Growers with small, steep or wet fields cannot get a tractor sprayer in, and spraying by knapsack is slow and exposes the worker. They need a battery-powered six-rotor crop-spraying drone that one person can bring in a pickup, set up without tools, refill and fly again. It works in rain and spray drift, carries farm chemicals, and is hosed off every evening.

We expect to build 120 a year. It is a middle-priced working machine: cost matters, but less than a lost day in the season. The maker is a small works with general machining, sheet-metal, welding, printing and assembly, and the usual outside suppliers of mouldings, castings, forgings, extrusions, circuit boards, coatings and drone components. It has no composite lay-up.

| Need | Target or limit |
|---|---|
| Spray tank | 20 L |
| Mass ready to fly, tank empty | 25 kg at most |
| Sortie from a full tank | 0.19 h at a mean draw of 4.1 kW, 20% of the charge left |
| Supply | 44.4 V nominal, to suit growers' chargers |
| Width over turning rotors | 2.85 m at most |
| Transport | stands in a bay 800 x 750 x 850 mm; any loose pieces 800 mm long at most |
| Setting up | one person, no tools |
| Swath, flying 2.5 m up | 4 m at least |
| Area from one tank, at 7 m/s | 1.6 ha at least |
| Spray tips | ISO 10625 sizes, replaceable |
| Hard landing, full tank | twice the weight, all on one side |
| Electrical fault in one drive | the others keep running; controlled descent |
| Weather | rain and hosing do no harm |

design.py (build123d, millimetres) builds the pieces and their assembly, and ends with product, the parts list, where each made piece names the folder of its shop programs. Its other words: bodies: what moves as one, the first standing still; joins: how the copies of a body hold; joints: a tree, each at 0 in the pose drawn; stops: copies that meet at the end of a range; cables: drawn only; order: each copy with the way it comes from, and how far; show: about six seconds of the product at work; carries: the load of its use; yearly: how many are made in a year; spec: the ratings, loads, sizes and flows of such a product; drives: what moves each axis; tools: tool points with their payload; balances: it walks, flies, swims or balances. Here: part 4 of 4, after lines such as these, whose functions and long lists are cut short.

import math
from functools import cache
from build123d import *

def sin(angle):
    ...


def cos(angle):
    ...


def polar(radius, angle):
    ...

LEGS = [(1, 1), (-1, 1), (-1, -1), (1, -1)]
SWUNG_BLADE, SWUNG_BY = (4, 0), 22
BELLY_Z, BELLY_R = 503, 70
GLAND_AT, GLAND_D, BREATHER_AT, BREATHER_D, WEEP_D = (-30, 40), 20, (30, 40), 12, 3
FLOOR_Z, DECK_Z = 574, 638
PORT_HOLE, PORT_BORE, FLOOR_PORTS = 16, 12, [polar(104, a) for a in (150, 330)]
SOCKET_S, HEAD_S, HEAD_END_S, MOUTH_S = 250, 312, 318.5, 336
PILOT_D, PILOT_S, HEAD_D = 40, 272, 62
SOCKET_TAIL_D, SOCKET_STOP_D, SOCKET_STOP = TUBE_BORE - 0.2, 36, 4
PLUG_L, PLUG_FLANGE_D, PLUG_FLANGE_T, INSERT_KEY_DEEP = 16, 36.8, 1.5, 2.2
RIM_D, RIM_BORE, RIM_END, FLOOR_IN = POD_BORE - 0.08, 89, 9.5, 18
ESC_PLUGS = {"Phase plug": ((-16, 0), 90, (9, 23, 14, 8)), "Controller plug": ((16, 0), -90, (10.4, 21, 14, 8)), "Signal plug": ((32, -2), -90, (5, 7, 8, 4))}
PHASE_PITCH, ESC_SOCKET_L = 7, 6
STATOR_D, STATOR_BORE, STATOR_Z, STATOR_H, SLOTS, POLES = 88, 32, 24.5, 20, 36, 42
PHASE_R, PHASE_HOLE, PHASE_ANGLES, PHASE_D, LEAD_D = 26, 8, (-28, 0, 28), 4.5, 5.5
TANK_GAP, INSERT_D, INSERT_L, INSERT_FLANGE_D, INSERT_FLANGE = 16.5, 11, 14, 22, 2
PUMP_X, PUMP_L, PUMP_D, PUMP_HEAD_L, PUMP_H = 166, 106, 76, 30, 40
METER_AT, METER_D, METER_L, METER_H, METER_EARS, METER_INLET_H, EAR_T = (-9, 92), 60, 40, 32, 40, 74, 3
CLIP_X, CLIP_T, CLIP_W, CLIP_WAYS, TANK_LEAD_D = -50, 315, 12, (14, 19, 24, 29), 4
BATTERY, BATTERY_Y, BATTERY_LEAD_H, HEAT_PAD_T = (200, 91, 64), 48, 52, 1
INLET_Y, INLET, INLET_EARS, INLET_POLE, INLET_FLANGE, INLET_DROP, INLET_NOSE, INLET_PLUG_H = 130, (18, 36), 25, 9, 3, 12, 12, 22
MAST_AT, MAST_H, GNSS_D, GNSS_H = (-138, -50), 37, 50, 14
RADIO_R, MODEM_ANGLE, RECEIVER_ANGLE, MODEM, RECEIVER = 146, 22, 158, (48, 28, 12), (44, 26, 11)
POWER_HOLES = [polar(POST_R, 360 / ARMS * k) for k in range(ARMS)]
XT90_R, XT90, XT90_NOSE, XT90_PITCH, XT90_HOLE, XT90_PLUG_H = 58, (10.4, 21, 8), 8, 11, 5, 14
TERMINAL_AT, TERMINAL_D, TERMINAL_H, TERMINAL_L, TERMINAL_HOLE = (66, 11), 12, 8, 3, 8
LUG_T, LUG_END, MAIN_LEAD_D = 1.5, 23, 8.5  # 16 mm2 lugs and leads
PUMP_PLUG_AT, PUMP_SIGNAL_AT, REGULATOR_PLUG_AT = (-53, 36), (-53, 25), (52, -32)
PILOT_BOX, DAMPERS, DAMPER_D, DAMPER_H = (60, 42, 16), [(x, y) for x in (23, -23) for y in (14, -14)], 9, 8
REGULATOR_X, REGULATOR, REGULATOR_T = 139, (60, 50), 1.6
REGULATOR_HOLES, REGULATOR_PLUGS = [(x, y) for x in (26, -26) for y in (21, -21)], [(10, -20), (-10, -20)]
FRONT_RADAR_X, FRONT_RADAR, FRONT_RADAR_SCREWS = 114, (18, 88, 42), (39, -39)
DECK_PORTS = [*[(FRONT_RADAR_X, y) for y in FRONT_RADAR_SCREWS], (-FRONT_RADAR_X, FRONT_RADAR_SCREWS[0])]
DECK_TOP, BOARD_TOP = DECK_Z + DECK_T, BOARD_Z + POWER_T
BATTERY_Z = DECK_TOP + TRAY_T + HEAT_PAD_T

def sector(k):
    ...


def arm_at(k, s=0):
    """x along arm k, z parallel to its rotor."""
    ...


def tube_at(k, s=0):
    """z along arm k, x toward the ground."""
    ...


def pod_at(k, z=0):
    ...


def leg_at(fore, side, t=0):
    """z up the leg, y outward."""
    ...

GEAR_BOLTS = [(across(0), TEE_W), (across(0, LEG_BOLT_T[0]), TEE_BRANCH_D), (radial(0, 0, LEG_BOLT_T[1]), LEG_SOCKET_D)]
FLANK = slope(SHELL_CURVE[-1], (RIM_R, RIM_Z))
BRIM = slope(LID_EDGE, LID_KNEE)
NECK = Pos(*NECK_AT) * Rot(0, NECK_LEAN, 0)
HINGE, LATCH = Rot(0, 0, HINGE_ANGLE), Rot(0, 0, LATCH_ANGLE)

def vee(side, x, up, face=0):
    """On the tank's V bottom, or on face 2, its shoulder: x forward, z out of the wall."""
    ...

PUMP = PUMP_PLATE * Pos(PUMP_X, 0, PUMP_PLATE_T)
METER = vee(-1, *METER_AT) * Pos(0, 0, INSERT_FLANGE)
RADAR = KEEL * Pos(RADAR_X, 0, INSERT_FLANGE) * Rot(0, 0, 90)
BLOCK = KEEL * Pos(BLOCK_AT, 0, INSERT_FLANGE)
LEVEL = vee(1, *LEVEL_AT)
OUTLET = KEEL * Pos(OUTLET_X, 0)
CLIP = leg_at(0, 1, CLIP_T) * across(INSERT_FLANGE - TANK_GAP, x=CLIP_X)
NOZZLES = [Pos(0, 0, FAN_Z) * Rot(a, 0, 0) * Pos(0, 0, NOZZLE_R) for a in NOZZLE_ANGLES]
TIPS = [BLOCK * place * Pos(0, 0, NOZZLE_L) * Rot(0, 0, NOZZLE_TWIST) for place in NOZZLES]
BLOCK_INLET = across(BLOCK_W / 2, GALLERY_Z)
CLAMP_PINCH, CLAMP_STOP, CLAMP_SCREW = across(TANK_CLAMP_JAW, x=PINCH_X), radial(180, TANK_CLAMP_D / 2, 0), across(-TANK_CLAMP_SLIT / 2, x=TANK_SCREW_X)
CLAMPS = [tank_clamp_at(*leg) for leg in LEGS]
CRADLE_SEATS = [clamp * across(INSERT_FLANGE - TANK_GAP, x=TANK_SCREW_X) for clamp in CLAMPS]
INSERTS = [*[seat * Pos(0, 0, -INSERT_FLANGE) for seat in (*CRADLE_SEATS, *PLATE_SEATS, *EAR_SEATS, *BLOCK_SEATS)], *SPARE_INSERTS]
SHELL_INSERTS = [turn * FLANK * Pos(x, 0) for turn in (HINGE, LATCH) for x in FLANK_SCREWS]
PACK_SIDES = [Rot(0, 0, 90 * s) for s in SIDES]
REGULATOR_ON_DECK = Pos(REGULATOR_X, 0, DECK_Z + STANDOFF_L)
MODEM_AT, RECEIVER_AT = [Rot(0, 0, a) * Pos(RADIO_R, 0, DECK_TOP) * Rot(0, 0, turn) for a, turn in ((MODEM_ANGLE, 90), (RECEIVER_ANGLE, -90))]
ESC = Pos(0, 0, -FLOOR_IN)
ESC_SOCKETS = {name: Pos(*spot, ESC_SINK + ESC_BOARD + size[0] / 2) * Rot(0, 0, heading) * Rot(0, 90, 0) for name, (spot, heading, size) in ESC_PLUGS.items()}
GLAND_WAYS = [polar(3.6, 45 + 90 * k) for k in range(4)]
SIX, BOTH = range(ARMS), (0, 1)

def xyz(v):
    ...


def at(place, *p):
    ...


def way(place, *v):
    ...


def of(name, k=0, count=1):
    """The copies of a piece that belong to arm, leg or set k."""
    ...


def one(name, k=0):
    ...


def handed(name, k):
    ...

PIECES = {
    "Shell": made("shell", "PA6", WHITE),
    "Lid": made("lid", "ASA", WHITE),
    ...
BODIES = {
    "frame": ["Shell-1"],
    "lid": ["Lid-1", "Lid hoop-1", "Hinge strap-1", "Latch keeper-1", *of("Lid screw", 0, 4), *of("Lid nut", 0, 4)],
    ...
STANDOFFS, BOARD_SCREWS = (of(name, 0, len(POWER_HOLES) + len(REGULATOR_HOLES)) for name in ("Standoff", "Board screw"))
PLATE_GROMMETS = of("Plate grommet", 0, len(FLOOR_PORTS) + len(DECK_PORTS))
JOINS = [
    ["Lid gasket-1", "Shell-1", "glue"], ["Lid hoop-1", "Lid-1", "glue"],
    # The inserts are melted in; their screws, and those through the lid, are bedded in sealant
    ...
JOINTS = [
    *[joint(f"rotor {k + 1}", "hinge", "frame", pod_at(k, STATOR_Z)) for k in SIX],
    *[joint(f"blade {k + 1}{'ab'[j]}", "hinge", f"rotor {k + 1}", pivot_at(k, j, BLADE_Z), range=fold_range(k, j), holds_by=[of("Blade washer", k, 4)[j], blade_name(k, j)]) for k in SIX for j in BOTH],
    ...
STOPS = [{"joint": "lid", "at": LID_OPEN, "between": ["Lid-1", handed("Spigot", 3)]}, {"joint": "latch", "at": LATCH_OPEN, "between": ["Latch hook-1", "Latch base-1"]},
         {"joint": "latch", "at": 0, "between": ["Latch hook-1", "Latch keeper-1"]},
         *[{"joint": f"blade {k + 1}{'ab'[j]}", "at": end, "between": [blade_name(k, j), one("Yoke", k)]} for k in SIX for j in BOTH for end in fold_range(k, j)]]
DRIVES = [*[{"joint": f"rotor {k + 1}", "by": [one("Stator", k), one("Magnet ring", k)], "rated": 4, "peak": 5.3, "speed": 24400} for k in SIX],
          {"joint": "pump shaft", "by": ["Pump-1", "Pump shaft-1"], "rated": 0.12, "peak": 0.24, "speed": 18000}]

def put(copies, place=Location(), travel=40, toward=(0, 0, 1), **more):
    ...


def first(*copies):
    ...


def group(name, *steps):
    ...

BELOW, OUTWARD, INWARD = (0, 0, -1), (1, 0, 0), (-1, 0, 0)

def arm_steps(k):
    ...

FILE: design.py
def gear_steps(side):
    legs, along = [k for k, leg in enumerate(LEGS) if leg[1] == side], leg_at(0, side)
    bolts = lambda j: [put([of(name, k, 3)[j] for k in legs], along * GEAR_BOLTS[j][0], travel, toward) for name, travel, toward in (("Gear bolt", 35, (0, 0, 1)), ("Gear nut", 10, BELOW))]
    return [put([one("Leg", k) for k in legs], along, 60, BELOW), *bolts(2), put([one("Tank clamp", k) for k in legs], along, 320, BELOW),
            *[put(one(name, k), CLAMPS[k] * place, 25) for k in legs for name, place in (("Stop screw", CLAMP_STOP), ("Clamp screw", CLAMP_PINCH))],
            group(f"skid {side}", first(one("Skid", side < 0)), *[put(one("Skid tee", k), travel=190, toward=(LEGS[k][0], 0, 0)) for k in legs], *bolts(0),
                  *[put(one("Skid foam", k), travel=140, toward=(LEGS[k][0], 0, 0)) for k in legs]),
            put(f"@skid {side}", along, 40, BELOW), *bolts(1)]


MOUNTING, POSTS = of("Mounting screw", 0, 9), len(POWER_HOLES)
ORDER = [
    first("Shell-1"), *[put(one("Shell insert", k), place, 10) for k, place in enumerate(SHELL_INSERTS)], put(["Gland-1", "Breather-1"], travel=20, toward=BELOW), put(["Gland nut-1", "Breather nut-1"], travel=200),
    *[put(one("Leg sleeve", k), leg_at(*leg), 60, BELOW) for k, leg in enumerate(LEGS)],
    group("power", first("Power board-1"), put(of("Motor socket", 0, 6) + of("Terminal", 0, 4) + of("Current sensor", 0, 2), travel=10), put(of("Damper", 0, 4), travel=10), put("Flight controller-1", travel=20)),
    *[group(f"block {k + 1}", first(one("Arm block", k)), put(of("Dowel", k, 2), travel=15, toward=BELOW)) for k in SIX],
    group("core", first("Floor plate-1"), put(STANDOFFS[:POSTS], travel=15, toward=BELOW), put(PLATE_GROMMETS[:2], travel=10), *[put(f"@block {k + 1}", travel=20) for k in SIX],
          put(of("Floor screw", 0, 24), travel=20, toward=BELOW), put(of("Leg bush", 0, 4), travel=15, toward=BELOW), put(of("Bush screw", 0, 12), travel=80),
          put("Obstacle radar-1", travel=20, toward=BELOW), put(of("Radar screw", 0, 2), travel=80), put("@power", travel=70), put(BOARD_SCREWS[:POSTS], travel=80)),
    put("@core", travel=190),
    *[step for k in SIX for step in (
        group(f"root {k + 1}", first(one("Root tube", k)), put(one("Stub sleeve", k), tube_at(k), 25), put(handed("Socket", k), tube_at(k), 70), put(one("Socket pin", k), tube_at(k), 15, OUTWARD),
              put(one("Arm receptacle", k), tube_at(k), 90), {"put": of("Drag ring", k), "in_place": "opened"}),
        put(f"@root {k + 1}", tube_at(k), 230))],
    put(of("Motor plug", 0, 6), travel=110),
    group("deck", first("Deck-1"), put(STANDOFFS[POSTS:], travel=15, toward=BELOW), put(PLATE_GROMMETS[2:], travel=10), put(of("Battery socket", 0, 2), travel=25), put(of("Socket screw", 0, 4), travel=25),
          put(["Antenna mast-1", "Modem-1", "Receiver-1"], travel=25), put("Satellite antenna-1", travel=20)),
    # The lugs come down with the deck, on the sockets' leads; they are bolted through the hatch.
    put(of("Cable lug", 0, 4), travel=120), put("@deck", travel=80), put(of("Deck screw", 0, 24), travel=110), put("Regulator board-1", travel=70), put(BOARD_SCREWS[POSTS:], travel=70),
    *[put(one("Leg socket", k), leg_at(*leg), 170, BELOW) for k, leg in enumerate(LEGS)], put(of("Leg screw", 0, 4), travel=70),
    put(of("Terminal washer", 0, 4), travel=120), put(of("Terminal screw", 0, 4), travel=120),
    put("Battery tray-1", travel=80), put(of("Tray screw", 0, 2), travel=80), put(of("Heat pad", 0, 2), travel=70),
    *gear_steps(1), *gear_steps(-1),
    group("pump", first("Pump-1", "Pump shaft-1"), put("Pump plate-1", PUMP, 15, BELOW), put(of("Pump screw", 0, 4), PUMP, 20, BELOW)),
    group("nozzles", first("Nozzle block-1"), *[put(one("Port seal", k), BLOCK * place, 10) for k, place in enumerate((*NOZZLES, BLOCK_INLET))], put("Hose elbow-1", BLOCK * BLOCK_INLET, 15),
          *[put(copy, TIPS[k], 15) for k, tip in enumerate(("Outer tip-1", "Inner tip-1", "Inner tip-2", "Outer tip-2")) for copy in (one("Nozzle", k), tip, one("Tip nut", k))]),
    group("strainer", first("Strainer-1"), {"put": ["Strainer seal-1"], "in_place": "opened"}),
    group("cap", first("Tank cap-1"), put("Cap gasket-1", NECK, 30, BELOW)),
    group("tank", first("Tank-1"), put("Filler neck-1", NECK, 25), *[put(one("Tank insert", k), place, 25) for k, place in enumerate(INSERTS)], put("Tank outlet-1", OUTLET, 35), put("Level switch-1", LEVEL, 50),
          put("@strainer", OUTLET, 85), put("Tank cradle-1", travel=230, toward=OUTWARD), put("Tank cradle-2", travel=150, toward=INWARD),
          put("@pump", PUMP, 20), put(MOUNTING[:4], PUMP, 20), put("Flow meter-1", METER, 20), put(MOUNTING[4:6], METER, 25), put("Height radar-1", RADAR, 20), put(MOUNTING[6:8], RADAR, 25),
          put("Cable clip-1", CLIP, 15), put(MOUNTING[8], CLIP, 20), put("@nozzles", BLOCK, 20), put(of("Block screw", 0, 2), BLOCK, 25),
          # The hoses are bent and pushed into their ports
          *[{"put": [hose], "in_place": "threaded"} for hose in ("Suction hose-1", "Pressure hose-1", "Nozzle hose-1")],
          put("Filler basket-1", NECK, 55), put("@cap", NECK, 30)),
    put("@tank", travel=440, toward=BELOW), *[put(one("Tank screw", k), CRADLE_SEATS[k], 40) for k in range(4)],
    *[step for k in SIX for step in arm_steps(k)],
    put(of("Battery stop", 0, 2), travel=70), put(of("Battery", 0, 2), travel=80), {"put": of("Battery strap", 0, 2), "in_place": "tied"}, put(of("Battery plug", 0, 2), travel=70), put("Lid gasket-1", travel=30),
    group("lid", first("Lid-1"), put("Lid hoop-1", travel=30, toward=BELOW), put(["Hinge leaf-1", "Hinge strap-1"], HINGE * BRIM, 30), put("Latch keeper-1", LATCH * BRIM, 20),
          *[step for j, turn in enumerate((HINGE, LATCH)) for step in (put(of("Lid screw", j, 2), turn * BRIM, 15), put(of("Lid nut", j, 2), turn * BRIM, 15, BELOW))]),
    put("@lid", travel=60), put(of("Bracket screw", 0, 2), HINGE * FLANK, 15), put(["Latch base-1", "Latch hook-1"], LATCH, 25, OUTWARD), put(of("Bracket screw", 1, 2), LATCH * FLANK, 15),
]


def cable(d, colour, leaves, arrives, *points):
    """A lead through points of the frame, with its directions at both ends."""
    spots = [Vector(*p) for p in points]
    ways = [Vector(*leaves), *[(c - b).normalized() + (b - a).normalized() for a, b, c in zip(spots, spots[1:], spots[2:])], Vector(*arrives)]
    return {"d": d, "finish": f"{colour} rubber", "through": [["frame", xyz(p), xyz(v.normalized())] for p, v in zip(spots, ways)]}


TOP = (0, 0, 1)
PORT_Z = BOARD_TOP + DAMPER_H + PILOT_BOX[2] / 2
MOTOR_PORTS = [((26.5, 9), (1, 0, 0), 1), ((18, 17.5), (0, 1, 0), 1), ((-18, 17.5), (0, 1, 0), -1), ((-26.5, -9), (-1, 0, 0), 1), ((-18, -17.5), (0, -1, 0), 1), ((18, -17.5), (0, -1, 0), -1)]
POLES_COLOURS = ((1, "red"), (-1, "black"))


def behind_plug(pod, name, aside):
    return at(pod * ESC * ESC_SOCKETS[name], 0, aside, ESC_PLUGS[name][2][2])


# In the pod the leads loop round to the controller with 100 mm of length, enough to hold the cover 60 mm off while they are plugged.
PHASE_LOOPS = [[(-4, 25, -4), (7, 27, 1), (17, 19, 3), (22, -5, 5)], [(-9, 31, -5), (8, 34, -1), (25, 20, -7), (28, 4, 2)], [(-21, 31, -4), (0, 45, 1), (20, 34, -2), (23, 17, 5)]]
POWER_LOOPS = {1: [(-33, -6, -1), (-19, -28, 5), (-6, -34, 2), (6, -29, -3)], -1: [(-41, -8, 2), (-29, -25, 3), (-6, -40, 1), (16, -32, -4)]}


def arm_cables(k):
    arm, pod, out, left = arm_at(k), pod_at(k), way(arm_at(k), 1, 0, 0), way(pod_at(k), 0, 1, 0)
    port, leaves, side = MOTOR_PORTS[k]
    back, front = SOCKET_S + SOCKET_STOP, PILOT_S + PLUG_L
    in_pod = lambda points: [at(pod, *p) for p in points]
    # The pair is twisted once in the root tube, for the compass's sake.
    twist = lambda s: [at(arm, 105 + 30 * j, s * 3 * cos(90 * j), 12 - 3 * j + s * 3 * sin(90 * j)) for j in range(5)]
    return [
        *[cable(LEAD_D, colour, TOP, out, at(sector(k), XT90_R, s * XT90_PITCH / 2, BOARD_TOP + XT90[2] + XT90_PLUG_H), at(sector(k), XT90_R + 17, s * 4, 620), *twist(s), at(arm, back, s * 7, 0))
          for s, colour in POLES_COLOURS],
        cable(2.5, "white", leaves, out, (*port, PORT_Z), at(sector(k), XT90_R, side * 15, PORT_Z + 1), at(arm, 105, side * 12, 2), at(arm, 180, side * 9, 9), at(arm, back, 0, 8)),
        *[cable(LEAD_D, colour, out, left, at(arm, front, s * 7, 0), at(arm, 340, s * 3, 0), at(arm, 600, s * 3, 0), *in_pod([(-130, s * 3, 0), (-56, s * 3, 1), *POWER_LOOPS[s]]),
                behind_plug(pod, "Controller plug", -s * XT90_PITCH / 2)) for s, colour in POLES_COLOURS],
        cable(2.5, "white", out, left, at(arm, front, 0, 8), at(arm, 600, 0, 6), *in_pod([(-130, 0, 6), (-50, 0, 6.5), (-26, -18, 8), (0, -32, 8), (24, -28, 2)]), behind_plug(pod, "Signal plug", 0)),
        *[cable(PHASE_D, colour, left, way(pod), behind_plug(pod, "Phase plug", (j - 1) * PHASE_PITCH), *in_pod([*PHASE_LOOPS[j], *[(*polar(PHASE_R, a), z) for z in (FLOOR_IN - 2, STATOR_Z)]]))
          for j, (a, colour) in enumerate(zip(PHASE_ANGLES, ("yellow", "blue", "orange")))]]


def tank_cable(k, start, leaves, arrives, *last):
    """Through a grommet in the floor and the gland, then down the tank's left flank under the clip; it plugs into its unit."""
    (u, v), x = GLAND_WAYS[k], CLIP_X + CLIP_WAYS[k]
    held = [at(CLIP, CLIP_WAYS[k], y, TANK_LEAD_D / 2 - INSERT_FLANGE + lift) for y, lift in ((-45, 2.5), (-CLIP_W, 0), (0, 0), (CLIP_W, 0))]
    gland, port = (GLAND_AT[0] + u, GLAND_AT[1] - v), (FLOOR_PORTS[0][0] + u, FLOOR_PORTS[0][1] - v)
    return cable(TANK_LEAD_D, "black", leaves, arrives, *start, (port[0] + 12, port[1] - 7, 606), (*port, FLOOR_Z + 14), (*port, FLOOR_Z + 2), (*port, FLOOR_Z - 5), (port[0] + 4, port[1] - 1, FLOOR_Z - 18), (-62 + u, 47 - v, 544), (*gland, 526), (*gland, BELLY_Z + 10),
                 (*gland, BELLY_Z - 20), (*gland, BELLY_Z - 30), (x, 72, 432), (x, 134, 399), *held, (x, 175, 283), (x, 158, 262), *last)


def through(port, aside=0):
    """Down through a grommet in the deck."""
    return [(port[0], port[1] + aside, z) for z in (DECK_TOP + 6, DECK_Z - 4)]


def on_vee(side, x, up, height=5):
    return at(vee(side, x, up), 0, 0, height)


REGULATOR_ENDS = [at(REGULATOR_ON_DECK, *plug, REGULATOR_T) for plug in REGULATOR_PLUGS]
# The three sensor leads share one plug.
SPRAY_PORT = [(-26.5, 9, PORT_Z), (-52, 16, PORT_Z + 8)]
CABLES = [
    *[lead for k in SIX for lead in arm_cables(k)],
    # Each pack's plus and minus run side by side all the way to the board.
    *[lead for side in PACK_SIDES for s, colour in POLES_COLOURS for lead in (
        cable(MAIN_LEAD_D, colour, way(side, *OUTWARD), BELOW, at(side, BATTERY_Y + BATTERY[1] / 2, s * INLET_POLE, BATTERY_Z + BATTERY_LEAD_H),
              at(side, INLET_Y, s * INLET_POLE, DECK_TOP + INLET_FLANGE + INLET_PLUG_H)),
        cable(MAIN_LEAD_D, colour, BELOW, way(side, *INWARD), at(side, INLET_Y, s * INLET_POLE, DECK_TOP - INLET_DROP),
              at(side, TERMINAL_AT[0] + LUG_END, s * TERMINAL_AT[1], BOARD_TOP + TERMINAL_H + MAIN_LEAD_D / 2)))],
    cable(4, "red", TOP, BELOW, REGULATOR_ENDS[0], (141, -29, 680), (120, -41, 672), *through(DECK_PORTS[1], -2.5), (100, -42, 620), (68, -37, 612), (*REGULATOR_PLUG_AT, BOARD_TOP)),
    cable(4, "black", TOP, (0, 1, 0), REGULATOR_ENDS[1], (127, -20, 685), (113, -35, 685), *through(DECK_PORTS[1], 2.5), (102, -37, 622), (50, -36, 622), (14, -39, 610), (6, -17.5, PORT_Z)),
    cable(3, "black", BELOW, (0, 1, 0), (*MAST_AT, DECK_TOP + MAST_H), (*MAST_AT, DECK_TOP), (*MAST_AT, DECK_Z - 5), (-126, -48, 618), (-50, -40, 626), (-12, -40, 610), (-6, -17.5, PORT_Z)),
    cable(3, "black", way(MODEM_AT, 0, 1, 0), (0, -1, 0), at(MODEM_AT, 0, MODEM[1] / 2, 9), (115, 44, 646), (113, 39, 637), (105, 38, 623), (50, 36, 622), (12, 38, 608), (6, 17.5, PORT_Z)),
    cable(3, "black", way(RECEIVER_AT, 0, -1, 0), (0, -1, 0), at(RECEIVER_AT, 0, -RECEIVER[1] / 2, 9), (-115, 44, 646), (-112, 39, 637), (-98, 38, 624), (-50, 36, 622), (-12, 38, 608), (-6, 17.5, PORT_Z)),
    cable(3, "black", INWARD, INWARD, (FRONT_RADAR_X - FRONT_RADAR[0] / 2, -34, 546), (92, -46, 552), (*FLOOR_PORTS[1], FLOOR_Z - 8), (*FLOOR_PORTS[1], FLOOR_Z + 8), (76, -42, 602), (44, -15, 602), (26.5, -9, PORT_Z)),
    cable(2, "white", INWARD, BELOW, (-26.5, 9, PORT_Z), (-44, 16, PORT_Z), (*PUMP_SIGNAL_AT, BOARD_TOP)),
    tank_cable(0, SPRAY_PORT, INWARD, way(RADAR, 1, 0, 0), on_vee(1, -30, 70), on_vee(1, -14, 14, 10), at(RADAR, -28, 14, 9)),
    tank_cable(1, SPRAY_PORT, INWARD, way(METER, 0, 1, 0), on_vee(1, -26, 70), (-23, 52, 188), (-23, 0, 188), (-23, -52, 188), at(METER, -16, -METER_L / 2, 18)),
    tank_cable(2, SPRAY_PORT, INWARD, way(LEVEL, *BELOW), on_vee(1, 0, 80), on_vee(1, 38, 38, 26), at(LEVEL, 0, 0, 14)),
    tank_cable(3, [(*PUMP_PLUG_AT, BOARD_TOP), (-62, 40, 604)], TOP, way(PUMP, 0, 1, 0), on_vee(1, 20, 104), on_vee(1, 85, 90, 6), (140, 118, 223), (240, 86, 279), at(PUMP, 45, -PUMP_D / 2, PUMP_H)),
]

product = {
    "name": "Six-rotor crop sprayer, 20 L",
    "yearly": 120,
    "pieces": PIECES,
    "bodies": BODIES,
    "joins": JOINS,
    "joints": JOINTS,
    "stops": STOPS,
    "drives": DRIVES,
    "tools": [{"on": "Tank-1", "at": [30, 0, 320], "payload_kg": 20}],
    "balances": True,
    # 44.4 V: two 11 Ah packs in parallel, each with its own 200 A fuse, anti-spark plug (the isolator), 16 mm2 pair and two terminals on the power board. Either pack alone can hover.
    #   Hovering takes 69 A empty and 154 A with a full tank. The flight controller caps the six drives at 320 A, which is 160 A in each plug, and at 180 A on one pack.
    #   A Hall sensor on the power board reads each pack's current. Five thin cores (5 V, minus, two readings, pump speed) join the board to the flight controller.
    #   Six motors: an 80 A fuse each on the power board, so that a short in one arm leaves five flying; XT90, 6 mm2 pair through root tube, 90 A arm connector and arm,
    #   XT90 on an 80 A controller in the pod, three phases by plug to the stator; 67 A peak. Each controller limits its current and reports it.
    #   Pump: 3 A fuse on the power board, three cores (plus, minus, speed) through the gland to the pump's own driver; 1.1 A.
    #   Regulator board: 2 A fuse on the power board, two cores.
    # 5 V, 3 A and 12 V, 0.5 A: regulator board, four cores (5 V, 12 V, minus, pack voltage) to the flight controller, which passes them on in each signal lead.
    #   5 V: satellite antenna, modem, receiver, flow meter, level switch, current sensors. 12 V: obstacle radar, height radar. One twisted pair from the flight controller to each speed controller.
    # Stop: the transmitter's switch reaches the flight controller through the receiver and ends all seven drive signals; each driver stops without its signal.
    "cables": CABLES,
    "order": ORDER,
    "show": [{"move": {"blade 5a": -SWUNG_BY}, "seconds": 0.6},
             {"move": {f"rotor {k + 1}": 360 * (-1) ** k for k in SIX}, "seconds": 1.6},
             {"move": {**{f"rotor {k + 1}": 3240 * (-1) ** k for k in SIX}, "pump shaft": 2880}, "seconds": 4, "steady": True}],
    "carries": [{"on": ["Tank-1"], "newtons": 200}],
    # The tank is vented, and bears only its head of water at 2 g.
    # Power and time are those of a sortie from a full tank, on 80% of the charge, spraying 2.1 L/min at 7 m/s. The pump's speed turns the flow down to 1.3 L/min.
    "spec": {"grams": 25000, "volts": 44.4, "watts": 4100, "run_hours": 0.19,
             "loads": [{"on": "Pod-1", "newtons": 150, "way": way(pod_at(0)), "at": at(pod_at(0))}, {"in": "Tank-1", "bar": 0.05}, {"in": "Nozzle block-1", "bar": 4}],
             "flows": [{"of": "water", "bar": 3, "in": at(OUTLET, 0, 0, 0), "out": at(BLOCK * NOZZLES[1], 0, 0, 8), "bore": 3}]},
}
